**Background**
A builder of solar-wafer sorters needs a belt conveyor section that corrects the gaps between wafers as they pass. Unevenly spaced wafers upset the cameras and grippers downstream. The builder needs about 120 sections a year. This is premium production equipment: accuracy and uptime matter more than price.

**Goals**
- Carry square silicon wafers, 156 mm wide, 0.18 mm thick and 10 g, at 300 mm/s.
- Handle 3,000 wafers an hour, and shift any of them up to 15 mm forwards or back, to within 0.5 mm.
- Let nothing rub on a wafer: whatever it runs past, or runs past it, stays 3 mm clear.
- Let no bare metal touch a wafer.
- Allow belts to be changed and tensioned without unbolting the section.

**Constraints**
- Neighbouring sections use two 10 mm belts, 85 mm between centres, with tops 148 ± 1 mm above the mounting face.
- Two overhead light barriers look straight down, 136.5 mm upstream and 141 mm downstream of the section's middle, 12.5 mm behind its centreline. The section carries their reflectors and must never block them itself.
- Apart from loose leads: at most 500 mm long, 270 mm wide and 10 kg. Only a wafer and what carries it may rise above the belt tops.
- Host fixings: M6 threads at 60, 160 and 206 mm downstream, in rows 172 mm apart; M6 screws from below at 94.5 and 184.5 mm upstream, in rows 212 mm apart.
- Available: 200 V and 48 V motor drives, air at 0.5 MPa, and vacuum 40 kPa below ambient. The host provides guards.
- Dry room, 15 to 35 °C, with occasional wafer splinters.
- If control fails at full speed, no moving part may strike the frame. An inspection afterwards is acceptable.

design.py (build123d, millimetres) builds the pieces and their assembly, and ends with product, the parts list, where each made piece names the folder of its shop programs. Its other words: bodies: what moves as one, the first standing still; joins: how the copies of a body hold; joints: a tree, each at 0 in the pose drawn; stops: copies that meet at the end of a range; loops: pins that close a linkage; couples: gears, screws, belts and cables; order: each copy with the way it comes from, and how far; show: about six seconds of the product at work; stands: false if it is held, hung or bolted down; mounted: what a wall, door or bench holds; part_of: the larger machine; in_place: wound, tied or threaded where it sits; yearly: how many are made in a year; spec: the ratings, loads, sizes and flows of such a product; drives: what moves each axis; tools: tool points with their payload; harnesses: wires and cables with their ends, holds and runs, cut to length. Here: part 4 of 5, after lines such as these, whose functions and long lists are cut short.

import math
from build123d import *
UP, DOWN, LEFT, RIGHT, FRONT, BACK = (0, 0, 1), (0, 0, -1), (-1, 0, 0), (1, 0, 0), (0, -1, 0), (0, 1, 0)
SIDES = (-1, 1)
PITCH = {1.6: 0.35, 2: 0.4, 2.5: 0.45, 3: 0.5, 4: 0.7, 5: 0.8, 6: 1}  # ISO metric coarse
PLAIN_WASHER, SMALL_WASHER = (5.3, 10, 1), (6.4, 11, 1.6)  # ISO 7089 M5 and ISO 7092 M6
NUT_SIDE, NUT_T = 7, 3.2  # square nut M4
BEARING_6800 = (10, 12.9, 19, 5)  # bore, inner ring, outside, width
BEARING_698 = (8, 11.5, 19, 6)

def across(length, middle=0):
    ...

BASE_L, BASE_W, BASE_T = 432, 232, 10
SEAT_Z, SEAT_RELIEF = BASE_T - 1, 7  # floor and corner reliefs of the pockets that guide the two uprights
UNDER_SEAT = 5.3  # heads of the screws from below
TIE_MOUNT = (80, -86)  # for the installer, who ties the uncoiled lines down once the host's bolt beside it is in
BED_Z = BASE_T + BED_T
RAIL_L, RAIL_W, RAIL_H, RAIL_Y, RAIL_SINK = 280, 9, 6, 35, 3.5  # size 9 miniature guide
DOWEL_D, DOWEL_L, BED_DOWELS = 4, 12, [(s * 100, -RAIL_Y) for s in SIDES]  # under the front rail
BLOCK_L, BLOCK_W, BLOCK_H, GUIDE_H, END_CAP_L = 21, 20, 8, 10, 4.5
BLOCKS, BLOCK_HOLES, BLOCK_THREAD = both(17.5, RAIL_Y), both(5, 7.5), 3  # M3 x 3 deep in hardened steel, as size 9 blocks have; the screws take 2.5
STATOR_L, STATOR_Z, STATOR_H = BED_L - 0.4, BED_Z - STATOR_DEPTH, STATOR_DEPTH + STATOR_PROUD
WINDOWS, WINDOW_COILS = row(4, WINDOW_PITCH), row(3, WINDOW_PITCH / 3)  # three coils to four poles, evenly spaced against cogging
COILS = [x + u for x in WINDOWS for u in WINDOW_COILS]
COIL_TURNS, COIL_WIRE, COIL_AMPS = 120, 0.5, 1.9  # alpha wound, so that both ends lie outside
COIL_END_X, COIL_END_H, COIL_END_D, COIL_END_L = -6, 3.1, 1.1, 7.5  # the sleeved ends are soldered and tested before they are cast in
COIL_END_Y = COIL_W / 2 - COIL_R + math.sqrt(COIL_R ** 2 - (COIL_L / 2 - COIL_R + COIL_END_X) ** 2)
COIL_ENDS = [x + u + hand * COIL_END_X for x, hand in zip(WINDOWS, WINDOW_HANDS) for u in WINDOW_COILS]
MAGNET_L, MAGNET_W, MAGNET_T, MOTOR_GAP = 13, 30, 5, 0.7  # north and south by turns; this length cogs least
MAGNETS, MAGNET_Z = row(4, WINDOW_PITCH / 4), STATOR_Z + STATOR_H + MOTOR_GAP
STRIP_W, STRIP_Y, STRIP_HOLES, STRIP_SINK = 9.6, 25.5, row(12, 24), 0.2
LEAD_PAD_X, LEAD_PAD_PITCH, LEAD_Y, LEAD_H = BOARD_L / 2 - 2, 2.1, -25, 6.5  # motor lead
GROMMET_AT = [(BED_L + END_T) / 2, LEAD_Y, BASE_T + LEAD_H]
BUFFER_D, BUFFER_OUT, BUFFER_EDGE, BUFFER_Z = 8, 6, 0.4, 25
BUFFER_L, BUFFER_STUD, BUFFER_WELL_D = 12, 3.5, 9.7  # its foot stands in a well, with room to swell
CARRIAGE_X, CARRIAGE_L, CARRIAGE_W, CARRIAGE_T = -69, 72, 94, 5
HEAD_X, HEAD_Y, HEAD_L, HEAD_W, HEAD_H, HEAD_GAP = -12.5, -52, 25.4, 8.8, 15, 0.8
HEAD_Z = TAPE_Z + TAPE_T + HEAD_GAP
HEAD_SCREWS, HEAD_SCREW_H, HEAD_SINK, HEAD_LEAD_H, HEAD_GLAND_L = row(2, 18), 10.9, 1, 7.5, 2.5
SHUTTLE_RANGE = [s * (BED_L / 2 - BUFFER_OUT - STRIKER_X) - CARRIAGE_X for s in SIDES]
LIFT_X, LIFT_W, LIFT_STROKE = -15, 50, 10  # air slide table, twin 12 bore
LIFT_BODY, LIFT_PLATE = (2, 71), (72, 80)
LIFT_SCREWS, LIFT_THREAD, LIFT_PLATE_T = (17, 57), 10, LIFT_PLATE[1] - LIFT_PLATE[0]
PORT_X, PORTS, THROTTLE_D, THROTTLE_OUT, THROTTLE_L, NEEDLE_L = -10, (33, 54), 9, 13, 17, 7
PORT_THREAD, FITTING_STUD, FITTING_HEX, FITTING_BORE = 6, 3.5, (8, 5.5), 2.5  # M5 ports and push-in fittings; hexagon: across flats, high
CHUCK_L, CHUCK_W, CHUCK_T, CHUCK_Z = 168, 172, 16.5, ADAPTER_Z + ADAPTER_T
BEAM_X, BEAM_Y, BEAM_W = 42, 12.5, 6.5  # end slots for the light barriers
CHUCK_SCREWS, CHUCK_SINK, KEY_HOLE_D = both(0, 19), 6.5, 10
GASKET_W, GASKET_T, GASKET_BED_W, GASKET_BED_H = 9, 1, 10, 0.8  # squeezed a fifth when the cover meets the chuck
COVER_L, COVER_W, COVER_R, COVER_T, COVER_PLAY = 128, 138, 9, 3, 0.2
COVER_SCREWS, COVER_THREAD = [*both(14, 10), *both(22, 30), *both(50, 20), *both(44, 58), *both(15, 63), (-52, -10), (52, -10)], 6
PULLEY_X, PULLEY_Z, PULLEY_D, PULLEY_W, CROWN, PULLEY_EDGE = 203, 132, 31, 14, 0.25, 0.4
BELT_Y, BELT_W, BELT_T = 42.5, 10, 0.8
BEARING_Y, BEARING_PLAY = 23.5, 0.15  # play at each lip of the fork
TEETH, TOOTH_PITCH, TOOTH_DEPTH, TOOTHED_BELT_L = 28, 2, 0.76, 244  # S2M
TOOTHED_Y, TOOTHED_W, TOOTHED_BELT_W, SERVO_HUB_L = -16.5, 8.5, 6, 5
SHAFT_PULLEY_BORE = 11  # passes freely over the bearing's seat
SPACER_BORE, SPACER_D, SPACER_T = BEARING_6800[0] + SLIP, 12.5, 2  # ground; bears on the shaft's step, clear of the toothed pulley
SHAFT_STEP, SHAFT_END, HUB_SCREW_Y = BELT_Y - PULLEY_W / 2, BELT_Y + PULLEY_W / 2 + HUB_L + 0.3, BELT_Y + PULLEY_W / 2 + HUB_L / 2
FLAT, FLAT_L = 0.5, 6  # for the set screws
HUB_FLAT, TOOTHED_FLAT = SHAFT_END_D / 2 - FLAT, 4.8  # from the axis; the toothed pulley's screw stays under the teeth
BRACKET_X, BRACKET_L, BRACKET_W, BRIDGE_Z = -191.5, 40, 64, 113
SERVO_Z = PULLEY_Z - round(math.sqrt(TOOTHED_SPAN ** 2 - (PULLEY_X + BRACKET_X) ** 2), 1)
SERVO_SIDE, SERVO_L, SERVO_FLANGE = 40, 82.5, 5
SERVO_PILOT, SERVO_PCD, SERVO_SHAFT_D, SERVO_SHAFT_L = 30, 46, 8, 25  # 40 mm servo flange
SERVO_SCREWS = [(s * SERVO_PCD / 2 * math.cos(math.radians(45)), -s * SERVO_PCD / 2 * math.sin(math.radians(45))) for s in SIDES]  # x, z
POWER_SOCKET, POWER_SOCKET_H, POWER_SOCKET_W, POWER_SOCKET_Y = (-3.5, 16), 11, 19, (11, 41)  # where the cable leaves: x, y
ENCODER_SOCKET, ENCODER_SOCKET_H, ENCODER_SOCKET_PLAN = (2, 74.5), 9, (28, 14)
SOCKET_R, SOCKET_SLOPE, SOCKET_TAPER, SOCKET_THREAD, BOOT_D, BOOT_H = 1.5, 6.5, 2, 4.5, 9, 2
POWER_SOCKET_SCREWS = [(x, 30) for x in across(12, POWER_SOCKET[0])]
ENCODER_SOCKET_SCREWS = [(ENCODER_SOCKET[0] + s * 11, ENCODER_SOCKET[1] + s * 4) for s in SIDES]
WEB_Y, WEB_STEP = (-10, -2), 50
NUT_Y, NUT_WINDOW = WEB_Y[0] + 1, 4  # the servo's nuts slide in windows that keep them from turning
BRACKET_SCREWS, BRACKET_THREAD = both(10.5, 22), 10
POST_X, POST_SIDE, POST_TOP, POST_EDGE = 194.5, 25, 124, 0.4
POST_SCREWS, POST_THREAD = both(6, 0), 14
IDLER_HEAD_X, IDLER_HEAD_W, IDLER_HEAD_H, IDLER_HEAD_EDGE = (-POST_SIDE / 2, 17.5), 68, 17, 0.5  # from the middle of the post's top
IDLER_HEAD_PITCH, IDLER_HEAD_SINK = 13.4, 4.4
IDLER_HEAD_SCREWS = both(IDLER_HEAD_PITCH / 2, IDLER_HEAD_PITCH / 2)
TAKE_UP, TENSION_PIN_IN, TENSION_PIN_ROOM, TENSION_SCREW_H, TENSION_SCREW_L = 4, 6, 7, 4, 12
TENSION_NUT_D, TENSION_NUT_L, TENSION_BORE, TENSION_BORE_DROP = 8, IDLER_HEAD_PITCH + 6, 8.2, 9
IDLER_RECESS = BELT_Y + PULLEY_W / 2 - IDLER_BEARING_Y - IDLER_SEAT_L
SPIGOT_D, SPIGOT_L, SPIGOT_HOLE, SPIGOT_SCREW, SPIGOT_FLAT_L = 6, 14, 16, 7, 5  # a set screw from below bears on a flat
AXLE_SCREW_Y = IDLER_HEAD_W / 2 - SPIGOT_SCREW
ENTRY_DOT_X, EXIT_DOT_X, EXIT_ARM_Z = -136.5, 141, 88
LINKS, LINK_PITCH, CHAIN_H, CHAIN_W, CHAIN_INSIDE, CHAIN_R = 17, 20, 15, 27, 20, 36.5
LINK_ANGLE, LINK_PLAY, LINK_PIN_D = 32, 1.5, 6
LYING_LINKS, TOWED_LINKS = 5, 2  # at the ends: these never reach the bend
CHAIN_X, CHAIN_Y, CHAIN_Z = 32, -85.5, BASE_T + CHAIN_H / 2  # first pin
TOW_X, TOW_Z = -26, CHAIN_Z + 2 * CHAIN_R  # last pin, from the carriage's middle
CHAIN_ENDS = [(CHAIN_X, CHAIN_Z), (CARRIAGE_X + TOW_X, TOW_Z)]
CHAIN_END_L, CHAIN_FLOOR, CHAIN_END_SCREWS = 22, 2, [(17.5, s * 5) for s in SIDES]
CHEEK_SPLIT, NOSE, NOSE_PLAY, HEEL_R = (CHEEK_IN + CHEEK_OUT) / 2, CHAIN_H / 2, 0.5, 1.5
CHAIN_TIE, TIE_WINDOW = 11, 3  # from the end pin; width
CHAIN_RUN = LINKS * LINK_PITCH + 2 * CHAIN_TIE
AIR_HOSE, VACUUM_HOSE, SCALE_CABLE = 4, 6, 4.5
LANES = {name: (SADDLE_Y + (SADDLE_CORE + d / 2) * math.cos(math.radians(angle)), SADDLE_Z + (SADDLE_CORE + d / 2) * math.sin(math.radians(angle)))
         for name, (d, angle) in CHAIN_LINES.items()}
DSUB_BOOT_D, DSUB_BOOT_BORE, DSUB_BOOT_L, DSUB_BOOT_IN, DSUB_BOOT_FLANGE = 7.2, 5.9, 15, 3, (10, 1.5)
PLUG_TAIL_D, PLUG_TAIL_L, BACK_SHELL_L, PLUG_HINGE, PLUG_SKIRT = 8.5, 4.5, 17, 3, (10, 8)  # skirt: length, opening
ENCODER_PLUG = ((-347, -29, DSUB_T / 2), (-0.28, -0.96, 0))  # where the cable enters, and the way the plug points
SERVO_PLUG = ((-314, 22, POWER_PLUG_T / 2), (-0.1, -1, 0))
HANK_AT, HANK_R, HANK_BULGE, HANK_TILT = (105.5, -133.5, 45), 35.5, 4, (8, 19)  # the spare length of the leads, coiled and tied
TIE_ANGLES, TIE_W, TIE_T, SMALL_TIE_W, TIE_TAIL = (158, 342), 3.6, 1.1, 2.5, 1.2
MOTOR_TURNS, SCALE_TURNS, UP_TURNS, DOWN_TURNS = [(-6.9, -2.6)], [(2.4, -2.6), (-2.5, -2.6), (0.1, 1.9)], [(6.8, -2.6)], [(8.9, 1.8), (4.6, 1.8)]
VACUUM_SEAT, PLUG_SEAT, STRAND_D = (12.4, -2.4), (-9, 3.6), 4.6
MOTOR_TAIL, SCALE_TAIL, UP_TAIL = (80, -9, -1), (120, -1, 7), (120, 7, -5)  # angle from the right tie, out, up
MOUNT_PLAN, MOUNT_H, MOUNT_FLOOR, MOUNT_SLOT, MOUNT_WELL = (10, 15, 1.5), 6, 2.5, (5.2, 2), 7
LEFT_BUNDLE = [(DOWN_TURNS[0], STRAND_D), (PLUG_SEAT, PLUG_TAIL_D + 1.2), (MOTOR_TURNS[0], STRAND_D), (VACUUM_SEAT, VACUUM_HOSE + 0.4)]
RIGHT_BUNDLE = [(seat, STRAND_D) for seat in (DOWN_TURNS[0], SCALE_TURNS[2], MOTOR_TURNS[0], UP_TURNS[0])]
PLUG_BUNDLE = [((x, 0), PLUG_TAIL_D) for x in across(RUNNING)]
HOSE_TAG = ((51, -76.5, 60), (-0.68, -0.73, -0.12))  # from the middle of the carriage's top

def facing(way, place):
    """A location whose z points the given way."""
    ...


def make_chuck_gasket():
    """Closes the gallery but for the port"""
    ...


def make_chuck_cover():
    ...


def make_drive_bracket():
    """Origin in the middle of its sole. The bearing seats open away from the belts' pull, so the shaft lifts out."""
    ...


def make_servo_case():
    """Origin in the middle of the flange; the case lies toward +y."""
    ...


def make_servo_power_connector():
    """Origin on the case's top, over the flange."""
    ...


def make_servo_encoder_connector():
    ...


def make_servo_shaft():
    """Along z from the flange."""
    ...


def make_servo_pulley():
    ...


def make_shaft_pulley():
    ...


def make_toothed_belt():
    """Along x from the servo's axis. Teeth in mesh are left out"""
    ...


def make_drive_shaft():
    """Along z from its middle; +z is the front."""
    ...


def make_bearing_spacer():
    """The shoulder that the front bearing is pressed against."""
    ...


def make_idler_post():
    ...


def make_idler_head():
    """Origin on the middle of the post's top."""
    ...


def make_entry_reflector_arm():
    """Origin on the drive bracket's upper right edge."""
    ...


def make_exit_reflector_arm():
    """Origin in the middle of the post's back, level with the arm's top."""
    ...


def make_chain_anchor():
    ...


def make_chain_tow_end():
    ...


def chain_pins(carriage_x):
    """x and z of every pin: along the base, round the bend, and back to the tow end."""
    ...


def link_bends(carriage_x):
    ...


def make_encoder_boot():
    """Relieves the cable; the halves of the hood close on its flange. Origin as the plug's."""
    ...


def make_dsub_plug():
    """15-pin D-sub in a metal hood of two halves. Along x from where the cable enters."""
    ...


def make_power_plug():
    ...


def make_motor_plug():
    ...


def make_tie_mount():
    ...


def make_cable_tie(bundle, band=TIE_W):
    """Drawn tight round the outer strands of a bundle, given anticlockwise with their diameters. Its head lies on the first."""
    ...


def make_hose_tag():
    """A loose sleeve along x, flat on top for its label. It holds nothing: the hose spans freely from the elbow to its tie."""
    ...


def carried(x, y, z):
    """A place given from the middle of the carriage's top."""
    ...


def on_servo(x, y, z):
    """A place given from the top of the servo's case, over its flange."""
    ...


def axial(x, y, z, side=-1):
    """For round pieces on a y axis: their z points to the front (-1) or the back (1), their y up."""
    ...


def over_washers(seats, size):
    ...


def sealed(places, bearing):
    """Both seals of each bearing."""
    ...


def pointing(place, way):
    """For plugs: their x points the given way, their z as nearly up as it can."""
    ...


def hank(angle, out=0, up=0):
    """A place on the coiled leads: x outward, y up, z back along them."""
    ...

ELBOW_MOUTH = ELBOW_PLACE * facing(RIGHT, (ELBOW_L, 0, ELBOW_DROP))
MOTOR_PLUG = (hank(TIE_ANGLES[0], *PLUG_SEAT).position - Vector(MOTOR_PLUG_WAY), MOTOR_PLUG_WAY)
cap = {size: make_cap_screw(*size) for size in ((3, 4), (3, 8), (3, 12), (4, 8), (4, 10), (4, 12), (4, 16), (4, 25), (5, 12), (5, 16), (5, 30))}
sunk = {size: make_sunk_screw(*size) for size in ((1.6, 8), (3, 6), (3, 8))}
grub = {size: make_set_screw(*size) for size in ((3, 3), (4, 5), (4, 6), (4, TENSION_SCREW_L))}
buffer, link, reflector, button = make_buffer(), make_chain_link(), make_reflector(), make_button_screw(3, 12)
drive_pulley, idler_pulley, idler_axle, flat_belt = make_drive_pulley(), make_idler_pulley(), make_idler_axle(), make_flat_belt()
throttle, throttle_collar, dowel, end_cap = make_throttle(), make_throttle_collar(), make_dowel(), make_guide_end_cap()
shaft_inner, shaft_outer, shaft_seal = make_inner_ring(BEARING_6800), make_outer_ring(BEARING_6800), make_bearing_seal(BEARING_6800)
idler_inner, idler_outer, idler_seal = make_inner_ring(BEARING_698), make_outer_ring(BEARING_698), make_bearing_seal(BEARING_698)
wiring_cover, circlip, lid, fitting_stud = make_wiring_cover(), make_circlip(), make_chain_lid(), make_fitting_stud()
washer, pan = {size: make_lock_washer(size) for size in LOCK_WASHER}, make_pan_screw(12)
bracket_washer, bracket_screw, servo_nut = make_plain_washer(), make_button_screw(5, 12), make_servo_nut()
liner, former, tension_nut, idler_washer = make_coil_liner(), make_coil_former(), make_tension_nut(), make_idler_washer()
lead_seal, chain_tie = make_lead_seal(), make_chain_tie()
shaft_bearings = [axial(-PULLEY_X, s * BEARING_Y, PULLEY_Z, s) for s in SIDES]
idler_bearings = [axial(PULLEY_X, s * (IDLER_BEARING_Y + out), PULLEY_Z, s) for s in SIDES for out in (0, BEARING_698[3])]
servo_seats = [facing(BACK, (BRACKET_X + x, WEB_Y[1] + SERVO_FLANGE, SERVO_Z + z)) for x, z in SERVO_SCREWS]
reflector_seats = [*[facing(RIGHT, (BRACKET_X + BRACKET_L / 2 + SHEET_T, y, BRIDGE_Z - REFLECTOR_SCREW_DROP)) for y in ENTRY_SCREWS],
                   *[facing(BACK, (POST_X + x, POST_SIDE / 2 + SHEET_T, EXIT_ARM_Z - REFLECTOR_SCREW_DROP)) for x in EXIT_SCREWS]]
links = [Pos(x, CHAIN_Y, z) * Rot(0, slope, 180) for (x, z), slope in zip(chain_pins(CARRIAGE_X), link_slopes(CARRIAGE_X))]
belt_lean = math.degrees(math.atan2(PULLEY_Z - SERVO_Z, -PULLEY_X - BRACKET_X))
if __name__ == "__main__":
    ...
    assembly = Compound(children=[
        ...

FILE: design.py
        Pos(CARRIAGE_X, 0, CHUCK_Z + COVER_T - (GASKET_T - GASKET_BED_H) / 2) * make_chuck_gasket(),  # Chuck gasket-1
        Pos(CARRIAGE_X, 0, CHUCK_Z) * make_chuck_cover(),  # Chuck cover-1
        *[facing(DOWN, (CARRIAGE_X + x, y, CHUCK_Z)) * sunk[3, 8] for x, y in COVER_SCREWS],  # Cover screw
        *[Pos(CARRIAGE_X + x, y, CHUCK_Z + CHUCK_T - CHUCK_SINK) * cap[5, 30] for x, y in CHUCK_SCREWS],  # Chuck screw

        Pos(BRACKET_X, 0, SEAT_Z) * make_drive_bracket(),  # Drive bracket-1
        *[facing(DOWN, (BRACKET_X + x, y, UNDER_SEAT)) * bracket_washer for x, y in BRACKET_SCREWS],  # Drive bracket washer
        *[facing(DOWN, (BRACKET_X + x, y, UNDER_SEAT - PLAIN_WASHER[2])) * bracket_screw for x, y in BRACKET_SCREWS],  # Drive bracket screw
        Pos(BRACKET_X, WEB_Y[1], SERVO_Z) * make_servo_case(),  # Servo case-1
        axial(BRACKET_X, WEB_Y[1], SERVO_Z) * make_servo_shaft(),  # Servo shaft-1
        *[seat * washer[4] for seat in servo_seats],  # Servo washer
        *[place * cap[4, 16] for place in over_washers(servo_seats, 4)],  # Servo screw
        *[axial(BRACKET_X + x, NUT_Y, SERVO_Z + z) * servo_nut for x, z in SERVO_SCREWS],  # Servo nut
        Pos(on_servo(0, 0, 0)) * make_servo_power_connector(),  # Servo power connector-1
        Pos(on_servo(0, 0, 0)) * make_servo_encoder_connector(),  # Servo encoder connector-1
        *[Pos(on_servo(x, y, ENCODER_SOCKET_H)) * pan for x, y in POWER_SOCKET_SCREWS + ENCODER_SOCKET_SCREWS],  # Connector screw
        axial(BRACKET_X, TOOTHED_Y, SERVO_Z) * make_servo_pulley(),  # Servo pulley-1
        axial(-PULLEY_X, TOOTHED_Y, PULLEY_Z) * Rot(0, 0, 90) * make_shaft_pulley(),  # Shaft pulley-1
        facing(LEFT, (BRACKET_X - SERVO_SHAFT_D / 2 + FLAT - 3, TOOTHED_Y - (TOOTHED_W + SERVO_HUB_L) / 2, SERVO_Z)) * grub[3, 3],  # Toothed pulley screw-1
        facing(DOWN, (-PULLEY_X, TOOTHED_Y, PULLEY_Z - TOOTHED_FLAT - 3)) * grub[3, 3],  # Toothed pulley screw-2
        axial(BRACKET_X, TOOTHED_Y, SERVO_Z) * Rot(0, 0, belt_lean) * make_toothed_belt(),  # Toothed belt-1
        axial(-PULLEY_X, 0, PULLEY_Z) * make_drive_shaft(),  # Drive shaft-1
        axial(-PULLEY_X, SPACER_T - BEARING_Y, PULLEY_Z) * make_bearing_spacer(),  # Bearing spacer-1
        *[place * shaft_inner for place in shaft_bearings],  # Shaft bearing inner
        *[place * shaft_outer for place in shaft_bearings],  # Shaft bearing outer
        *[place * shaft_seal for place in sealed(shaft_bearings, BEARING_6800)],  # Shaft bearing seal
        *[axial(-PULLEY_X, s * BELT_Y, PULLEY_Z, s) * drive_pulley for s in SIDES],  # Drive pulley
        *[facing(DOWN, (-PULLEY_X, s * HUB_SCREW_Y, PULLEY_Z - HUB_FLAT - 6)) * grub[4, 6] for s in SIDES],  # Drive pulley screw
        *[Pos(0, s * BELT_Y, PULLEY_Z) * flat_belt for s in SIDES],  # Flat belt

        Pos(POST_X, 0, SEAT_Z) * make_idler_post(),  # Idler post-1
        *[facing(DOWN, (POST_X + x, y, UNDER_SEAT)) * cap[5, 16] for x, y in POST_SCREWS],  # Post screw
        *[Pos(POST_X, y, POST_TOP - TENSION_BORE_DROP + (TENSION_BORE - TENSION_NUT_D) / 2) * tension_nut for y in across(IDLER_HEAD_PITCH)],  # Tension nut
        Pos(POST_X, 0, POST_TOP - TENSION_PIN_IN) * dowel,  # Tension pin-1
        Pos(POST_X, 0, POST_TOP) * make_idler_head(),  # Idler head-1
        facing(RIGHT, (POST_X + DOWEL_D / 2 + TENSION_SCREW_L, 0, POST_TOP + TENSION_SCREW_H)) * grub[4, TENSION_SCREW_L],  # Tension screw-1
        *[Pos(POST_X + x, y, POST_TOP + IDLER_HEAD_H - IDLER_HEAD_SINK) * cap[4, 25] for x, y in IDLER_HEAD_SCREWS],  # Idler head screw
        *[axial(PULLEY_X, s * IDLER_HEAD_W / 2, PULLEY_Z, s) * idler_axle for s in SIDES],  # Idler axle
        *[axial(PULLEY_X, s * IDLER_HEAD_W / 2, PULLEY_Z, s) * idler_washer for s in SIDES],  # Idler washer
        *[facing(DOWN, (PULLEY_X, s * AXLE_SCREW_Y, PULLEY_Z - SPIGOT_D / 2 + FLAT - 6)) * grub[4, 6] for s in SIDES],  # Idler axle screw
        *[place * idler_inner for place in idler_bearings],  # Idler bearing inner
        *[place * idler_outer for place in idler_bearings],  # Idler bearing outer
        *[place * idler_seal for place in sealed(idler_bearings, BEARING_698)],  # Idler bearing seal
        *[axial(PULLEY_X, s * BELT_Y, PULLEY_Z, s) * idler_pulley for s in SIDES],  # Idler pulley
        *[axial(PULLEY_X, s * (BELT_Y + PULLEY_W / 2 - IDLER_RECESS), PULLEY_Z, s) * circlip for s in SIDES],  # Idler circlip
        Pos(BRACKET_X + BRACKET_L / 2, 0, BRIDGE_Z) * make_entry_reflector_arm(),  # Entry reflector arm-1
        Pos(POST_X, POST_SIDE / 2, EXIT_ARM_Z) * make_exit_reflector_arm(),  # Exit reflector arm-1
        *[seat * washer[4] for seat in reflector_seats],  # Reflector washer
        *[place * cap[4, 8] for place in over_washers(reflector_seats, 4)],  # Reflector screw
        *[Pos(x, BEAM_Y, z) * reflector for x, z in ((ENTRY_DOT_X, BRIDGE_Z), (EXIT_DOT_X, EXIT_ARM_Z))],  # Reflector

        Pos(CHAIN_X, CHAIN_Y, CHAIN_Z) * make_chain_anchor(),  # Chain anchor-1
        *[place * link for place in links],  # Chain link
        *[place * lid for place in links],  # Chain lid
        Pos(CARRIAGE_X + TOW_X, CHAIN_Y, TOW_Z) * make_chain_tow_end(),  # Chain tow end-1
        *[Pos(x + u, CHAIN_Y + v, z - NOSE + CHAIN_FLOOR) * sunk[3, 6] for x, z in CHAIN_ENDS for u, v in CHAIN_END_SCREWS],  # Chain screw
        *[Pos(x + CHAIN_TIE, CHAIN_Y, z) * Plane.YZ.location * chain_tie for x, z in CHAIN_ENDS],  # Chain tie
        Pos(*TIE_MOUNT, BASE_T) * make_tie_mount(),  # Tie mount-1
        Pos(*TIE_MOUNT, BASE_T + MOUNT_FLOOR) * sunk[3, 8],  # Tie mount screw-1
        pointing(*ENCODER_PLUG) * make_dsub_plug(),  # Encoder plug-1
        pointing(*ENCODER_PLUG) * make_encoder_boot(),  # Encoder boot-1
        pointing(*SERVO_PLUG) * make_power_plug(),  # Power plug-1
        pointing(*MOTOR_PLUG) * make_motor_plug(),  # Motor plug-1
        pointing(*SERVO_PLUG) * Pos(PLUG_TAIL_L / 2, 0) * Rot(0, 90, 195) * make_cable_tie(PLUG_BUNDLE, SMALL_TIE_W),  # Plug tie-1
        pointing(carried(*HOSE_TAG[0]), HOSE_TAG[1]) * make_hose_tag(),  # Hose tag-1
        hank(TIE_ANGLES[0]) * make_cable_tie(LEFT_BUNDLE),  # Left tie-1
        hank(TIE_ANGLES[1]) * make_cable_tie(RIGHT_BUNDLE),  # Right tie-1
    ])


# ================================================================ product
def made(name, material="aluminium 6061-T6", finish="anodised aluminium", **more):
    return {name: {"folder": name.lower().replace(" ", "_"), "material": material, "finish": finish, **more}}


def bought(name, what, finish, material=None, grams=None, **more):
    return {name: {"bought": what, "finish": finish, **({"material": material, "grams": grams} if material else {}), **more}}


def thread(size, start, way, length, male=False):
    return {"male": male, "d": size, "pitch": PITCH[size], "from": list(start), "to": [a + length * b for a, b in zip(start, way)]}


def copies(name, last, first=1):
    return [f"{name}-{i}" for i in range(first, last + 1)]


def put(names, way=UP, travel=30):
    return {"put": [names] if isinstance(names, str) else names, "from": way, "travel": travel}


def locked_pair(name, way=UP, travel=30, first=1):
    """Two lock washers, then their screws."""
    return [put(copies(f"{name} {kind}", first + 1, first), way, travel) for kind in ("washer", "screw")]


def sealed_bearing(name, i, outside):
    """As it comes from its maker."""
    return {"group": f"{name} {i}", "steps": [{"put": [f"{name} inner-{i}", f"{name} outer-{i}"]},
                                              put(f"{name} seal-{2 * i - 1}", (0, -outside, 0)), put(f"{name} seal-{2 * i}", (0, outside, 0))]}


def pose(shuttle, lift, belt):
    """Every joint, for so many millimetres of shuttle, lift and belt."""
    bends = link_bends(CARRIAGE_X + shuttle)
    return {"shuttle": shuttle, "lift": lift, "servo": round(360 * belt / (math.pi * (PULLEY_D + BELT_T)), 1),
            **{f"chain {i}": round(bends[i - 1] - DRAWN_BENDS[i - 1], 4) for i in HINGED_PINS if i not in FOLLOWING_PINS}}


def link_body(i):
    return f"link {i}" if i in ROLLING_LINKS else "frame" if i <= LYING_LINKS else "carriage"


def chain_hinge(i):
    """The pin before link i. The lower run hangs on the frame, the upper run on the carriage, and they meet in the bend."""
    on, moves, axis = (i - 1, i, BACK) if i < MEETING_PIN else (i, i - 1, FRONT)
    return {"name": f"chain {i}", "type": "hinge", "on": link_body(on), "moves": link_body(moves), "at": DRAWN_PINS[i - 1], "axis": axis,
            "range": [-DRAWN_BENDS[i - 1], LINK_ANGLE + LINK_PLAY - DRAWN_BENDS[i - 1]], "limp": True}


def transfer_cycle():
    """A wafer runs in; the chuck rises under it at the belts' speed, carries it ahead, sets it down at their speed, and returns."""
    speed, steps, belt = 50, [], 0
    lifts = [0, 0, 5, *[LIFT_STROKE] * 10, 5, 0, 0]
    out = [(10 * (i + 1), lift, 0.1 if lift == LIFT_STROKE else 0.2) for i, lift in enumerate(lifts)]
    back = [(x, 0, 0.1) for x in (*range(150, -21, -10), -10, 0)]
    for shuttle, lift, seconds in [(0, 0, 1), *out, (160, 0, 0.8), *back]:
        belt += speed * seconds
        steps.append({"move": pose(shuttle, lift, belt), "seconds": seconds, "steady": True})
    return steps


ROLLING_LINKS = range(LYING_LINKS + 1, LINKS - TOWED_LINKS + 1)
MEETING_PIN, FOLLOWING_PINS = 14, (10, 11)  # their angles follow from the others
HINGED_PINS = [*range(ROLLING_LINKS.start, MEETING_PIN), *range(ROLLING_LINKS.stop, MEETING_PIN, -1)]
DRAWN_PINS = [[x, CHAIN_Y, z] for x, z in chain_pins(CARRIAGE_X)]
DRAWN_BENDS = link_bends(CARRIAGE_X)
GUIDE = "miniature linear guide, size 9, rail 280 with two blocks"
AIR_SLIDE = "air slide table cylinder, twin 12 bore, 10 stroke, with stroke adjuster, 0.15 to 0.7 MPa"
SERVO = "AC servo motor 200 V 100 W, 40 flange, 0.32 N m, with encoder"
CHAIN = "energy chain 20 x 10, pitch 20, R38, with strain-relief end brackets"  # the play of its links lets it lie on CHAIN_R
THROTTLE = "push-in elbow throttle M5 for 4 mm tube"
ELBOW = "push-in elbow M5 for 6 mm tube"
POWER_PLUG = "latching power plug, 4 poles at 4.2, 250 V 9 A, with back shell"
SHAFT_BEARING = "ball bearing 6800-2RZ C3, 10 x 19 x 5"
IDLER_BEARING = "ball bearing 698-2RZ C3, 8 x 19 x 6"
DSUB = "D-sub 15 plug with metal hood and cable boot"
STAINLESS, BLACKENED = "stainless steel", "blackened steel"
LOCKED_ON_CARRIAGE = {"Head bracket": 3, "Left striker": 3, "Right striker": 4, "Lift bracket": 4, "Chain arm": 4, "Lift": 5}  # pairs of screws with lock washers


def spot(place):
    return [round(v, 1) for v in place.position]


def way_of(place):
    return [round(v, 3) for v in place.z_axis.direction]


def hold(copy, at, along):
    return {"by": copy, "at": at, "along": along}


def tie_hold(i, seat):
    place = hank(TIE_ANGLES[i], *seat)
    return hold(HANK_TIES[i], spot(place), [-v for v in way_of(place)])


def coiled(turns, tail=(0, 0, 0)):
    """The way round the hank: each turn passes both ties in its seat, and the last runs on to the tail."""
    stations, way = [(angle + 360 * i, *seat) for i, seat in enumerate(turns) for angle in TIE_ANGLES], []
    stations.append((stations[-1][0] + tail[0], *tail[1:]))
    for i, ((start, *seat), (end, *next_seat)) in enumerate(zip(stations, stations[1:])):
        way.append(tie_hold(i % 2, seat))
        for angle in range(start + 30, end - 15, 30):
            share = math.sin(math.pi / 2 * (angle - start) / (end - start)) ** 2
            out, up = (a + (b - a) * share for a, b in zip(seat, next_seat))
            way.append(spot(hank(angle, out + 4 * HANK_BULGE * share * (1 - share), up)))
    return way


def up_to_hank(line, seat):
    """Through the chain, and in one sweep from its anchor to a seat in the left tie."""
    ties, end = in_chain(line), hank(TIE_ANGLES[0], *seat)
    start = Vector(ties[1]["at"])
    reach = 0.68 * (end.position - start).length
    sweep_up = Edge.make_bezier(start, start + (reach, 0, 0), (end * Pos(0, 0, reach)).position, end.position)
    return [*ties, *[spot(Pos(sweep_up @ (i / 6))) for i in range(1, 6)]]


def free_length(start, points, end):
    """Along arcs through the points, which leave one end or hold, and reach the next, the way each points."""
    through = [Vector(p) for p in (start["at"], *points, end["at"])]
    chords = [b - a for a, b in zip(through, through[1:])]
    ways = [start.get("along") or start["out"], *[a.normalized() + b.normalized() for a, b in zip(chords, chords[1:])], end.get("along") or end["out"]]
    leans = [[math.asin(chord.normalized().cross(Vector(way).normalized()).length) for way in pair] for chord, *pair in zip(chords, ways, ways[1:])]
    return round(sum(chord.length * (1 + (a * a + b * b) / 10) for chord, (a, b) in zip(chords, leans)), 1)


def lead(name, start, way, end, cover=None, cable=None, wires=(), **more):
    """One line from a unit to the host. The way lists holds, and between them a cover, or the points that give the free length."""
    unit, host = f"{name} unit", f"{name} host"
    stops, runs, last, points, over = {unit: start}, [], unit, [], cover
    for item in [*way, end]:
        if isinstance(item, str):
            over = item
        elif isinstance(item, list):
            points.append(item)
        else:
            key = host if item is end else item.get("name", f"{name} {len(stops)}")
            stops[key] = item
            if item.get("by") == "Chain tie-1":
                runs.append({"via": [last, CHAIN_RUN, key], "chain": True})
            else:
                runs.append({"via": [last, free_length(stops[last], points, item), *points, key], **({"cover": over} if over else {})})
            last, points, over = key, [], cover
    return {"name": name, "ends": {key: stops.pop(key) for key in (unit, host)}, "holds": stops, "runs": runs, **more,
            "cables": [{**cable, "from": host, "to": unit}] if cable else [],
            "wires": [[net, f"{host}.{i + 1}", f"{unit}.{i + 1}", *rest] for i, (net, *rest) in enumerate(wires)]}


def tied(name, *leads):
    """One harness of lines that share a tie."""
    runs = {(run["via"][0], run["via"][-1]): run for line in leads for run in line["runs"]}
    return {"name": name, "runs": list(runs.values()), "cables": [line["cables"][0] for line in leads],
            **{word: {key: stop for line in leads for key, stop in line[word].items()} for word in ("ends", "holds")}}


def in_chain(line):
    """Where a line is tied to the saddles: at the tow end, then at the anchor."""
    v, w = LANES[line]
    return [hold(f"Chain tie-{i + 1}", [x + CHAIN_TIE, CHAIN_Y + v, z + w], LEFT) for i, (x, z) in enumerate(CHAIN_ENDS)][::-1]


def marker(start, end):
    """A label sleeve between two places on a hose."""
    along = [b - a for a, b in zip(start, end)]
    return [{"at": start, "along": along}, "white sleeve", {"at": end, "along": along}]


def common_tie(start, end, name="Lines"):
    """Lines meet, are tied, and go on."""
    first, _, last = marker(start, end)
    return [{**first, "name": f"{name} meet"}, "ties", {**last, "name": f"{name} tied"}]


def open_end(at, out):
    """The host takes the line on from here."""
    return {"by": "open", "at": at, "out": out}


def hank_end(tail, straight=0):
    place = hank(TIE_ANGLES[1] + tail[0], *tail[1:]) * Pos(0, 0, -straight)
    return open_end(spot(place), way_of(place))


def cable(kind, d, cores=(), plug_pins=range(1, 16)):
    joined = [[net, str(pin), str(i + 1), *rest] for i, ((net, *rest), pin) in enumerate(zip(cores, plug_pins))]
    return {"kind": kind, "d": d, **({"cores": joined} if cores else {})}


def coil_net(i, side):
    """Each phase enters at the front of the right window, zigzags through its four coils, and ends in the star at the left."""
    window = len(WINDOWS) - 1 - i // 3
    step = window + ((window % 2 == 0) == (side > 0))
    return "Star" if step == len(WINDOWS) else f"Motor {'UVW'[i % 3]}{step or ''}"


def coil_end(i, side):
    """One end of a coil, straight out to a pad of the board on that side."""
    board, step = ("Phase board-1", "@phase board") if side < 0 else ("Link board-1", "Link board-1")
    return {"name": f"Coil {i + 1} {'front' if side < 0 else 'rear'}", "after": step,
            "ends": {"coil": own_lead(f"Coil-{i + 1}", [COIL_ENDS[i], side * COIL_END_Y, STATOR_Z + COIL_END_H], [0, side, 0]),
                     "pad": {"board": board, "ref": f"J{i + 1}", "out": [0, -side, 0]}},
            "runs": [{"via": ["coil", COIL_END_L, "pad"], "dressed": True}],
            "wires": [[coil_net(i, side), "coil.1", "pad.1", "AWG24 PTFE brown", COIL_AMPS]]}


def own_lead(copy, at, out):
    """The unit comes with its cable."""
    return {"on": copy, "by": "lead", "at": at, "out": out}


def air_port(z):
    return {"on": f"Throttle collar-{PORTS.index(z) + 1}", "by": "fitting", "at": carried(PORT_X - THROTTLE_L, LIFT_W / 2 + THROTTLE_OUT, z), "out": LEFT}


def drawn_plug(copy, kind, place, way, depth):
    return {"on": copy, "drawn": copy, "by": kind, "at": spot(pointing(place, way) * Pos(depth, 0)), "out": [-v for v in way]}


def power_end(copy, plug, key):
    return {**drawn_plug(copy, "Mini-Fit 4", *plug, BACK_SHELL_L), "keyed": f"key {key}"}


# Supplies, all from the host machine, which also has the fuses, the overload trips, the stop button and the guards:
#   servo drive, 3 x 200 V, 0.8 A        -> Power plug-1, key X -> "Belt servo" -> its windings
#   servo drive, 5 V, 0.1 A and data     -> Encoder plug-1 -> "Belt servo" -> its encoder
#   linear drive, 3 x 48 V, 1.9 A        -> Motor plug-1, key Y -> "Linear motor" -> phase board -> twelve coils in star; PE -> earth screw -> bed
#   linear drive, 5 V, 0.07 A and RS-422 -> "Scale head", through the chain
#   5/2 valve, air at 0.5 MPa            -> two of the "Hoses", through the chain -> throttles -> air slide
#   vacuum valve, 40 kPa below ambient   -> the third, through the chain -> elbow, adapter, chuck
PHASES = (("U", "red"), ("V", "white"), ("W", "black"))
ENCODER_CORES = (("Encoder +5V", "red", 0.1), ("Encoder 0V", "black", 0.1), ("Data+", "blue", 0.02), ("Data-", "white", 0.02))
ENCODER_PINS = (4, 12, 5, 13)  # of the D-sub
SCALE_CORES = (("+5V", "red"), ("0V", "black"), ("A+", "yellow"), ("A-", "blue"), ("B+", "green"), ("B-", "orange"), ("Z+", "white"), ("Z-", "grey"))
SERVO_TIE, HOSE_TIE = common_tie([-266, 53, 57], [-270, 52.5, 53]), common_tie(carried(20, -88.5, 57.5), carried(15, -88, 57.3))
AIR_PAIR = [*common_tie(carried(-11, -45, 54), carried(-6, -46.5, 55), "Air hoses"), carried(18, -50, 61), carried(38, -63, 62), carried(37, -83, 60), *HOSE_TIE]
HANK_TIES = ("Left tie-1", "Right tie-1")

HARNESSES = [
    *[coil_end(i, side) for i in range(len(COILS)) for side in SIDES],
    tied("Belt servo",
         lead("Power", own_lead("Servo power connector-1", on_servo(*POWER_SOCKET, POWER_SOCKET_H + BOOT_H), (-0.3, 0.25, 1)),
              [[-202, 20, 83], [-218, 33, 89], [-242, 47, 79], *SERVO_TIE, [-292, 51, 29], [-307, 41, 13], [-313.5, 26, 7.7]],
              power_end("Power plug-1", SERVO_PLUG, "X"),
              cable=cable("4x0.5 cable", 6, [*[(f"Servo {net}", colour, 0.8) for net, colour in PHASES], ("PE", "green-yellow")])),
         lead("Encoder", own_lead("Servo encoder connector-1", on_servo(*ENCODER_SOCKET, ENCODER_SOCKET_H + BOOT_H), (-0.6, 0, 1)),
              [[-204, 71, 83], [-226, 65, 87], [-248, 57, 75], *SERVO_TIE, [-300, 39, 26], [-331, 12, 10], spot(pointing(*ENCODER_PLUG) * Pos(-DSUB_BOOT_L, 0))],
              drawn_plug("Encoder plug-1", "D-sub 15", *ENCODER_PLUG, DSUB_BOOT_IN),
              cable=cable("4x0.2 screened cable", 5.5, ENCODER_CORES, ENCODER_PINS))),
    lead("Linear motor", {"board": "Phase board-1", "ref": f"J{len(COILS) + 1}", "at": [LEAD_PAD_X + 1, -STRIP_Y, BASE_T + LEAD_H], "out": RIGHT},
         [hold("Lead grommet-1", GROMMET_AT, RIGHT), [170, -24, 21], [182, -32, 25], [181, -47, 27], [165, -66, 27], [138, -83, 28], [113, -97, 33], [95, -108, 42],
          *coiled(MOTOR_TURNS, MOTOR_TAIL), [108, -108, 50], [96, -107, 55], [87, -113, 59], spot(pointing(*MOTOR_PLUG))],
         power_end("Motor plug-1", MOTOR_PLUG, "Y"), cover="braid", after="Lead grommet-1",
         wires=[*[(f"Motor {net}", f"AWG22 {colour}", COIL_AMPS) for net, colour in PHASES], ("PE", "AWG22 green-yellow")]),
    lead("Scale head", own_lead("Scale head-1", [CARRIAGE_X + HEAD_X + HEAD_L / 2 + HEAD_GLAND_L, HEAD_Y - HEAD_W / 2, HEAD_Z + HEAD_LEAD_H], RIGHT),
         [carried(26, -58, -3), carried(44, -62, 14), carried(44, -68, 38), carried(24, -75, 53), *up_to_hank("Scale head", SCALE_TURNS[0]),
          *coiled(SCALE_TURNS, SCALE_TAIL)], hank_end(SCALE_TAIL),
         cable=cable("8x0.08 screened robot cable", SCALE_CABLE, [(f"Scale {net}", colour, 0.07) for net, colour in SCALE_CORES])),
    tied("Hoses",
         lead("Lift up", air_port(PORTS[0]),
              [*marker(carried(-35, 37.2, 33.3), carried(-47, 34, 34.8)), carried(-60, 21, 38), carried(-57, 1, 43), carried(-38, -28, 48), *AIR_PAIR,
               *up_to_hank("Lift up", UP_TURNS[0]), *coiled(UP_TURNS, UP_TAIL), *marker(*[hank_end(UP_TAIL, s)["at"] for s in (0, 13)])],
              hank_end(UP_TAIL, 21), cable=cable("black PU hose 4x2.5", AIR_HOSE)),
         lead("Lift down", air_port(PORTS[1]),
              [*marker(carried(-35, 37.2, 54), carried(-47, 34, 54)), carried(-60, 21, 54), carried(-57, 1, 53), carried(-38, -28, 54), *AIR_PAIR,
               *up_to_hank("Lift down", DOWN_TURNS[0]), *coiled(DOWN_TURNS), [145, -130, 34], [147.5, -115, 41]],
              open_end([149, -100, 48], (-0.1, -1, -0.4)), cable=cable("black PU hose 4x2.5", AIR_HOSE)),
         lead("Vacuum", {"on": "Vacuum collar-1", "by": "fitting", "at": spot(ELBOW_MOUTH), "out": way_of(ELBOW_MOUTH)},
              [carried(53, -24, 64.5), carried(60, -40, 63.5), carried(61, -56, 62), carried(*HOSE_TAG[0]), carried(36, -86.5, 58), *HOSE_TIE,
               *up_to_hank("Vacuum", VACUUM_SEAT), tie_hold(0, VACUUM_SEAT), *marker([53, -143, 61], [45.5, -159.5, 59])],
              open_end([40.5, -170.5, 57.7], (0.45, 1, 0.12)), cable=cable("black PU hose 6x4", VACUUM_HOSE))),
]

product = {
    "name": "Wafer sorter belt conveyor with linear-motor vacuum chuck",
    "yearly": 120,
    "part_of": "solar wafer sorter",
    "stands": False,
    "mounted": ["Base plate-1"],
    "pieces": {
        **made("Base plate"),
        **made("Bed", "mild steel S235", "nickel"),
        **made("Coil frame", finish="aluminium"),
        **made("Pole core", "electrical steel M400-50A", "steel"),
        **made("Coil liner", "aramid paper", "#e3d9bd plastic"),
        **made("Coil former", "insulation winding", "#e3d9bd plastic"),
        **made("Coil", "copper winding", "copper"),
        **made("Lead seal", "cast epoxy", "#55504d plastic"),
        **made("Potting", "cast epoxy", "#55504d plastic"),
        **made("Phase board", "FR4", "#1f6b3a plastic"),
        **made("Link board", "FR4", "#1f6b3a plastic"),
        **made("Wiring cover", "acetal (POM)", "#242326 plastic"),
        **made("End plate"),
        **made("Outlet plate"),
        **made("Lead clamp"),
        **made("Scale bar"),
        **made("Carriage", "mild steel S235", "nickel"),
        **made("Head bracket"),
        **made("Right striker"),
        **made("Left striker"),
        **made("Lift bracket"),
        **made("Chain arm"),
        **made("Chuck adapter"),
        **made("Chuck"),
        **made("Chuck gasket", "rubber NBR", "black rubber"),
        **made("Chuck cover"),
        **made("Drive bracket"),
        **made("Drive shaft", "stainless steel 303", STAINLESS),
        **made("Bearing spacer", "stainless steel 303", STAINLESS),
        **made("Drive pulley"),
        **made("Idler post"),
        **made("Tension nut", "stainless steel 303", STAINLESS),
        **made("Idler head"),
        **made("Idler axle", "stainless steel 303", STAINLESS),
        **made("Idler pulley", finish="black anodised"),
        **made("Entry reflector arm", "stainless steel 304", STAINLESS),
        **made("Exit reflector arm", "stainless steel 304", STAINLESS),

        **bought("Rail", GUIDE, STAINLESS, "stainless steel 440C", 98),
        **bought("Guide block", GUIDE, STAINLESS, "stainless steel 440C", 17, threads=[thread(3, (x, y, GUIDE_H), DOWN, BLOCK_THREAD) for x, y in BLOCK_HOLES]),
        **bought("Guide end cap", GUIDE, "black plastic", "acetal (POM)", 0.6),
        **bought("Magnet", f"block magnet NdFeB N45 {MAGNET_W} x {MAGNET_L} x {MAGNET_T}", "nickel", "magnet NdFeB", 14.6),
        **bought("Buffer", f"polyurethane buffer {BUFFER_D} x {BUFFER_L}, 90 Shore A, with M4 stud", "#1c5c3c rubber", "rubber PU", 1.5, threads=[thread(4, (0, 0, 0), DOWN, BUFFER_STUD, male=True)]),
        **bought("Lead grommet", "rubber sleeve grommet, bore 4, outside 6.5", "black rubber", "rubber NBR", 0.3),
        **bought("Earth spacer", "tinned brass spacer 5 x 3.2 x 2", "nickel", "brass C360", 0.2),
        **bought("Scale tape", "magnetic scale tape 10 wide, 5 mm poles, self-adhesive", "#2a2422 plastic", "stainless steel 304", 11),
        **bought("Scale cover", "stainless cover strip 10 x 0.2 for the scale tape, self-adhesive", "chrome", "stainless steel 304", 4),
        **bought("Scale head", "magnetic linear encoder head 5 V 0.4 W, RS-422, 5 micron", "zinc", "zinc", 12),
        **bought("Lift body", AIR_SLIDE, "aluminium", "aluminium 6063-T6", 240,
                 threads=[*[thread(5, (LIFT_X, 0, z), RIGHT, LIFT_THREAD) for z in LIFT_SCREWS],
                          *[thread(5, (PORT_X, LIFT_W / 2, z), FRONT, PORT_THREAD) for z in PORTS]]),
        **bought("Lift table", AIR_SLIDE, "aluminium", "aluminium 6063-T6", 140, threads=[thread(5, (x, y, LIFT_PLATE[1]), DOWN, LIFT_PLATE_T) for x, y in CHUCK_SCREWS]),
        **bought("Throttle stud", THROTTLE, "nickel", "brass C360", 3, threads=[thread(5, (0, 0, 0), DOWN, FITTING_STUD, male=True)]),
        **bought("Throttle", THROTTLE, "light grey plastic", "PBT-GF30", 4),
        **bought("Throttle collar", THROTTLE, "#2848a8 plastic", "acetal (POM)", 0.2),
        **bought("Vacuum stud", ELBOW, "nickel", "brass C360", 3, threads=[thread(5, (0, 0, 0), DOWN, FITTING_STUD, male=True)]),
        **bought("Vacuum elbow", ELBOW, "black plastic", "PBT-GF30", 3),
        **bought("Vacuum collar", ELBOW, "#2848a8 plastic", "acetal (POM)", 0.3),
        **bought("O-ring", "ORING 6x1.5", "black rubber"),
        **bought("Servo case", SERVO, "#17171c paint", "aluminium A380", 500,
                 threads=[thread(2, (x, y, SERVO_SIDE / 2), DOWN, SOCKET_THREAD) for x, y in POWER_SOCKET_SCREWS + ENCODER_SOCKET_SCREWS]),
        **bought("Servo power connector", SERVO, "#242327 plastic", "PBT-GF30", 10),
        **bought("Servo encoder connector", SERVO, "#242327 plastic", "PBT-GF30", 8),
        **bought("Servo shaft", SERVO, "steel", "steel C45", 17),
        **bought("Servo pulley", "toothed pulley S2M 28 teeth, bore 8", "aluminium", "aluminium 6061-T6", 6,
                 threads=[thread(3, (-7, 0, (TOOTHED_W + SERVO_HUB_L) / 2), RIGHT, 3)]),
        **bought("Shaft pulley", f"toothed pulley S2M 28 teeth, bore {SHAFT_PULLEY_BORE}", "aluminium", "aluminium 6061-T6", 4,
                 threads=[thread(3, (-8, 0, 0), RIGHT, 8 - SHAFT_PULLEY_BORE / 2)]),
        **bought("Toothed belt", f"toothed belt S2M {TOOTHED_BELT_L} x {TOOTHED_BELT_W}", "black rubber", "rubber CR", 2),
        **bought("Flat belt", "endless antistatic flat belt 10 x 0.8 x 905", "#223634 rubber", "rubber PU", 8),
        **bought("Shaft bearing inner", SHAFT_BEARING, "steel", "bearing steel 100Cr6", 2),
        **bought("Shaft bearing outer", SHAFT_BEARING, "chrome", "bearing steel 100Cr6", 3.5),
        **bought("Shaft bearing seal", "seal of the 6800-2RZ, supplied in it", "black rubber", "rubber NBR", 0.1),
        **bought("Idler bearing inner", IDLER_BEARING, "steel", "bearing steel 100Cr6", 2),
        **bought("Idler bearing outer", IDLER_BEARING, "steel", "bearing steel 100Cr6", 5),
        **bought("Idler bearing seal", "seal of the 698-2RZ, supplied in it", "black rubber", "rubber NBR", 0.1),
        **bought("Idler circlip", "internal circlip DIN 472 19 x 1", BLACKENED, "spring steel", 0.8, flexible=True),
        **bought("Reflector", "self-adhesive reflector dot 17", "white plastic", "acrylic", 0.1),
        **bought("Chain anchor", CHAIN, "#222124 plastic", "PA6-GF30", 3),
        **bought("Chain link", CHAIN, "#222124 plastic", "PA6-GF30", 2.2),
        **bought("Chain lid", CHAIN, "#222124 plastic", "PA6-GF30", 0.8),
        **bought("Chain tow end", CHAIN, "#222124 plastic", "PA6-GF30", 3),
        **bought("Tie mount", "cable tie mount 15 x 10 for M3", "#cfc9bd plastic", "PA6", 0.6),
        **bought("Encoder plug", DSUB, "nickel", "zinc", 45),
        **bought("Encoder boot", DSUB, "black rubber", "rubber NBR", 0.4),
        **bought("Power plug", f"{POWER_PLUG}, key X", "#2b2a2e plastic", "PBT-GF30", 12),
        **bought("Motor plug", f"{POWER_PLUG}, key Y", "#2b2a2e plastic", "PBT-GF30", 12),
        **bought("Chain tie", "cable tie 2.5 x 100", "black plastic", "PA6", 0.2, flexible=True),
        **bought("Plug tie", "cable tie 2.5 x 100", "black plastic", "PA6", 0.2, flexible=True),
        **bought("Hose tag", "marker sleeve for 6 mm tube", "#e4e0d4 plastic", "PVC", 0.5),
        **bought("Left tie", "cable tie 3.6 x 140", "#2fa562 plastic", "PA6", 0.7, flexible=True),
        **bought("Right tie", "cable tie 3.6 x 100", "#2fa562 plastic", "PA6", 0.6, flexible=True),

        **{name: {"bought": f"ISO2338 {DOWEL_D}x{DOWEL_L}", "finish": "steel"} for name in ("Bed dowel", "Chuck pin", "Tension pin")},
        **bought("Servo nut", "square nut M4", STAINLESS, "stainless steel 304", 0.9, threads=[thread(4, (0, 0, 0), UP, NUT_T)]),
        **bought("Idler washer", "small washer M6, ISO 7092", STAINLESS, "stainless steel 304", 0.8),
        **bought("Board screw", "countersunk screw M1.6x8", BLACKENED, "bolt steel 23MnB4", 0.1, threads=[thread(1.6, (0, 0, -0.7), DOWN, 7.3, male=True)]),
        **{f"{name} washer": {"bought": f"ribbed lock washer M{size}", "finish": STAINLESS, "material": "stainless spring steel 301", "grams": 0.1}
           for name, size in {**LOCKED_ON_CARRIAGE, "Servo": 4, "Reflector": 4, "Earth": 3}.items()},
        **bought("Rail screw", "ISO4762 M3x8", BLACKENED),
        **bought("Block screw", "ISO4762 M3x4", BLACKENED),
        **bought("Connector screw", "ISO7045 M2x12", BLACKENED),
        **{name: {"bought": size, "finish": STAINLESS} for size, names in {
            "ISO4762 M3x8": ["Head bracket screw", "Left striker screw", "Lead clamp screw"],
            "ISO4762 M3x12": ["End plate screw", "Scale bar screw"],
            "ISO4762 M4x8": ["Reflector screw"],
            "ISO4762 M4x10": ["Right striker screw", "Chain arm screw"],
            "ISO4762 M4x12": ["Bed screw", "Lift bracket screw"],
            "ISO4762 M4x16": ["Servo screw"],
            "ISO4762 M4x25": ["Idler head screw"],
            "ISO4762 M5x12": ["Lift screw"],
            "ISO4762 M5x16": ["Post screw"],
            "ISO4762 M5x30": ["Chuck screw"],
            "ISO7380 M3x6": ["Earth screw"],
            "ISO7380 M3x12": ["Scale head screw"],
            "ISO7380 M5x12": ["Drive bracket screw"],
            "ISO7089 M5": ["Drive bracket washer"],
            "ISO10642 M3x6": ["Chain screw"],
            "ISO10642 M3x8": ["Cover screw", "Tie mount screw"],
            "ISO4026 M3x3": ["Toothed pulley screw"],
            "ISO4026 M4x5": ["Jack screw"],
            "ISO4026 M4x6": ["Drive pulley screw", "Idler axle screw"],
            "ISO4026 M4x12": ["Tension screw"],
        }.items() for name in names},
    },
    "bodies": {
        "frame": ["Base plate-1"],
        "carriage": ["Carriage-1", *copies("Guide block", 4), *copies("Guide end cap", 8), *copies("Magnet", 4), *copies("Block screw", 16), *copies("Jack screw", 4),
                     "Head bracket-1", "Scale head-1", "Right striker-1", "Left striker-1", "Lift bracket-1", "Chain arm-1", "Lift body-1",
                     *[c for name in LOCKED_ON_CARRIAGE for kind in ("washer", "screw") for c in copies(f"{name} {kind}", 2)],
                     *[c for name in ("Scale head screw", "Throttle stud", "Throttle", "Throttle collar") for c in copies(name, 2)],
                     *copies("Chain link", LINKS, ROLLING_LINKS.stop), *copies("Chain lid", LINKS, ROLLING_LINKS.stop),
                     "Chain tow end-1", *copies("Chain screw", 4, 3), "Chain tie-2", "Hose tag-1"],  # the tag rides on the vacuum hose
        "chuck": ["Lift table-1", "Chuck adapter-1", "Vacuum stud-1", "Vacuum elbow-1", "Vacuum collar-1", "O-ring-1", "Chuck-1", "Chuck gasket-1", "Chuck cover-1",
                  "Chuck pin-1", *copies("Cover screw", len(COVER_SCREWS)), *copies("Chuck screw", 2)],
        "servo rotor": ["Servo shaft-1", "Servo pulley-1", "Toothed pulley screw-1"],
        "drive shaft": ["Drive shaft-1", "Shaft pulley-1", "Toothed pulley screw-2", "Bearing spacer-1", *copies("Shaft bearing inner", 2),
                        *copies("Drive pulley", 2), *copies("Drive pulley screw", 2)],
        "front idler": ["Idler pulley-1", "Idler circlip-1", *copies("Idler bearing outer", 2), *copies("Idler bearing seal", 4)],
        "rear idler": ["Idler pulley-2", "Idler circlip-2", *copies("Idler bearing outer", 4, 3), *copies("Idler bearing seal", 8, 5)],
        **{f"link {i}": [f"Chain link-{i}", f"Chain lid-{i}"] for i in ROLLING_LINKS},
    },
    "joins": [
        *[[c, "Base plate-1", "press"] for c in copies("Bed dowel", len(BED_DOWELS))],
        ["Chuck pin-1", "Chuck adapter-1", "press"],
        ["Tension pin-1", "Idler post-1", "press"],
        ["Earth spacer-1", "Phase board-1", "solder"],
        ["Coil frame-1", "Bed-1", "glue"],
        *[[c, "Bed-1", "glue"] for c in copies("Pole core", len(COILS)) + copies("Coil liner", len(WINDOWS))],
        *[[f"Coil former-{i + 1}", f"{name}-{i + 1}", "glue"] for i in range(len(COILS)) for name in ("Coil", "Pole core")],
        *[[f"Coil-{i + 1}", f"Potting-{i // 3 + 1}", "glue"] for i in range(len(COILS))],  # the poured epoxy is itself the glue
        *[[c, "Coil frame-1", "glue"] for c in copies("Lead seal", 2 * len(COILS)) + copies("Potting", len(WINDOWS))],
        *[[c, "Carriage-1", "glue"] for c in copies("Magnet", len(MAGNETS))],
        ["Scale tape-1", "Scale bar-1", "glue"],
        ["Scale cover-1", "Scale tape-1", "glue"],
        ["Chain tie-1", "Chain anchor-1", "tie"],
        ["Chain tie-2", "Chain tow end-1", "tie"],
        ["Plug tie-1", "Power plug-1", "tie"],
        ["Left tie-1", "Motor plug-1", "tie"],  # and round the coiled leads, which carry both
        ["Reflector-1", "Entry reflector arm-1", "glue"],
        ["Reflector-2", "Exit reflector arm-1", "glue"],
        *[[c, "Drive shaft-1", "press"] for c in copies("Shaft bearing inner", 2)],
        *[[c, "Drive bracket-1", "rests"] for c in copies("Shaft bearing outer", 2)],  # the belts pull them into their open seats
        *[[f"Idler bearing outer-{i + 1}", f"Idler pulley-{i // 2 + 1}", "press"] for i in range(4)],
        *[[f"{name} seal-{i + 1}", f"{name} outer-{i // 2 + 1}", "press"] for name, count in (("Shaft bearing", 4), ("Idler bearing", 8)) for i in range(count)],
        *[[f"Idler circlip-{i}", f"Idler pulley-{i}", "snap"] for i in (1, 2)],
    ],
    "joints": [
        {"name": "shuttle", "type": "slide", "on": "frame", "moves": "carriage", "at": [CARRIAGE_X, 0, BED_Z + RAIL_H], "axis": RIGHT, "range": SHUTTLE_RANGE},
        {"name": "lift", "type": "slide", "on": "carriage", "moves": "chuck", "at": carried(6, 0, 40), "axis": UP, "range": [0, LIFT_STROKE]},
        {"name": "servo", "type": "hinge", "on": "frame", "moves": "servo rotor", "at": [BRACKET_X, WEB_Y[1], SERVO_Z], "axis": BACK},
        {"name": "belt drive", "type": "hinge", "on": "frame", "moves": "drive shaft", "at": [-PULLEY_X, 0, PULLEY_Z], "axis": BACK},
        *[{"name": name, "type": "hinge", "on": "frame", "moves": name, "at": [PULLEY_X, s * BELT_Y, PULLEY_Z], "axis": BACK}
          for name, s in (("front idler", -1), ("rear idler", 1))],
        *[chain_hinge(i) for i in HINGED_PINS],
    ],
    "loops": [{"between": [link_body(MEETING_PIN - 1), link_body(MEETING_PIN)], "at": DRAWN_PINS[MEETING_PIN - 1], "axis": BACK}],
    "stops": [
        # last resort behind the drive's travel limits and its dynamic brake: 2 kg at 1 m/s squeeze a buffer by 3.8 mm with 520 N;
        # the lift bracket stays elastic, the chuck runs on 5 of the 6 mm that it has, and the air slide's guide takes 15 N m and is to be checked
        {"joint": "shuttle", "at": SHUTTLE_RANGE[0], "between": ["Left striker-1", "Buffer-1"]},
        {"joint": "shuttle", "at": SHUTTLE_RANGE[1], "between": ["Right striker-1", "Buffer-2"]},
        *[{"joint": "lift", "at": at, "between": ["Lift table-1", "Lift body-1"]} for at in (0, LIFT_STROKE)],
    ],
    "couples": [
        {"follows": "belt drive", "drive": "servo", "between": ["Shaft pulley-1", "Servo pulley-1"], "belt": "Toothed belt-1"},
        {"follows": "front idler", "drive": "belt drive", "between": ["Idler pulley-1", "Drive pulley-1"], "belt": "Flat belt-1"},
        {"follows": "rear idler", "drive": "belt drive", "between": ["Idler pulley-2", "Drive pulley-2"], "belt": "Flat belt-2"},
    ],
    "drives": [
        {"joint": "servo", "by": ["Servo case-1", "Servo shaft-1"], "rated": 0.32, "peak": 1.1, "speed": 3600, "brake": False},
        # 120 turns round teeth that carry 0.26 mWb give 11 N an ampere, and cog with 3 N; 30 W of heat at 1.9 A
        {"joint": "shuttle", "by": ["Coil-4", "Magnet-3"], "rated": 20, "peak": 60, "speed": 1000, "brake": False},
        # two pistons of 12 at 0.5 and 0.7 MPa; without air the chuck sinks, throttled, on to the bumpers
        {"joint": "lift", "by": ["Lift body-1", "Lift table-1"], "rated": 113, "peak": 158, "speed": 100, "brake": False},
    ],
    "tools": [{"on": "Chuck-1", "at": [CARRIAGE_X, 0, CHUCK_Z + CHUCK_T], "payload_kg": 0.01}],
    "order": [
        {"put": ["Base plate-1"]}, put(copies("Bed dowel", len(BED_DOWELS))),
        *[{"group": f"coil {i + 1}", "steps": [{"put": [f"Coil former-{i + 1}"]}, {"put": [f"Coil-{i + 1}"], "in_place": "wound"}]} for i in range(len(COILS))],
        {"group": "phase board", "steps": [{"put": ["Phase board-1"]}, put("Earth spacer-1")]},
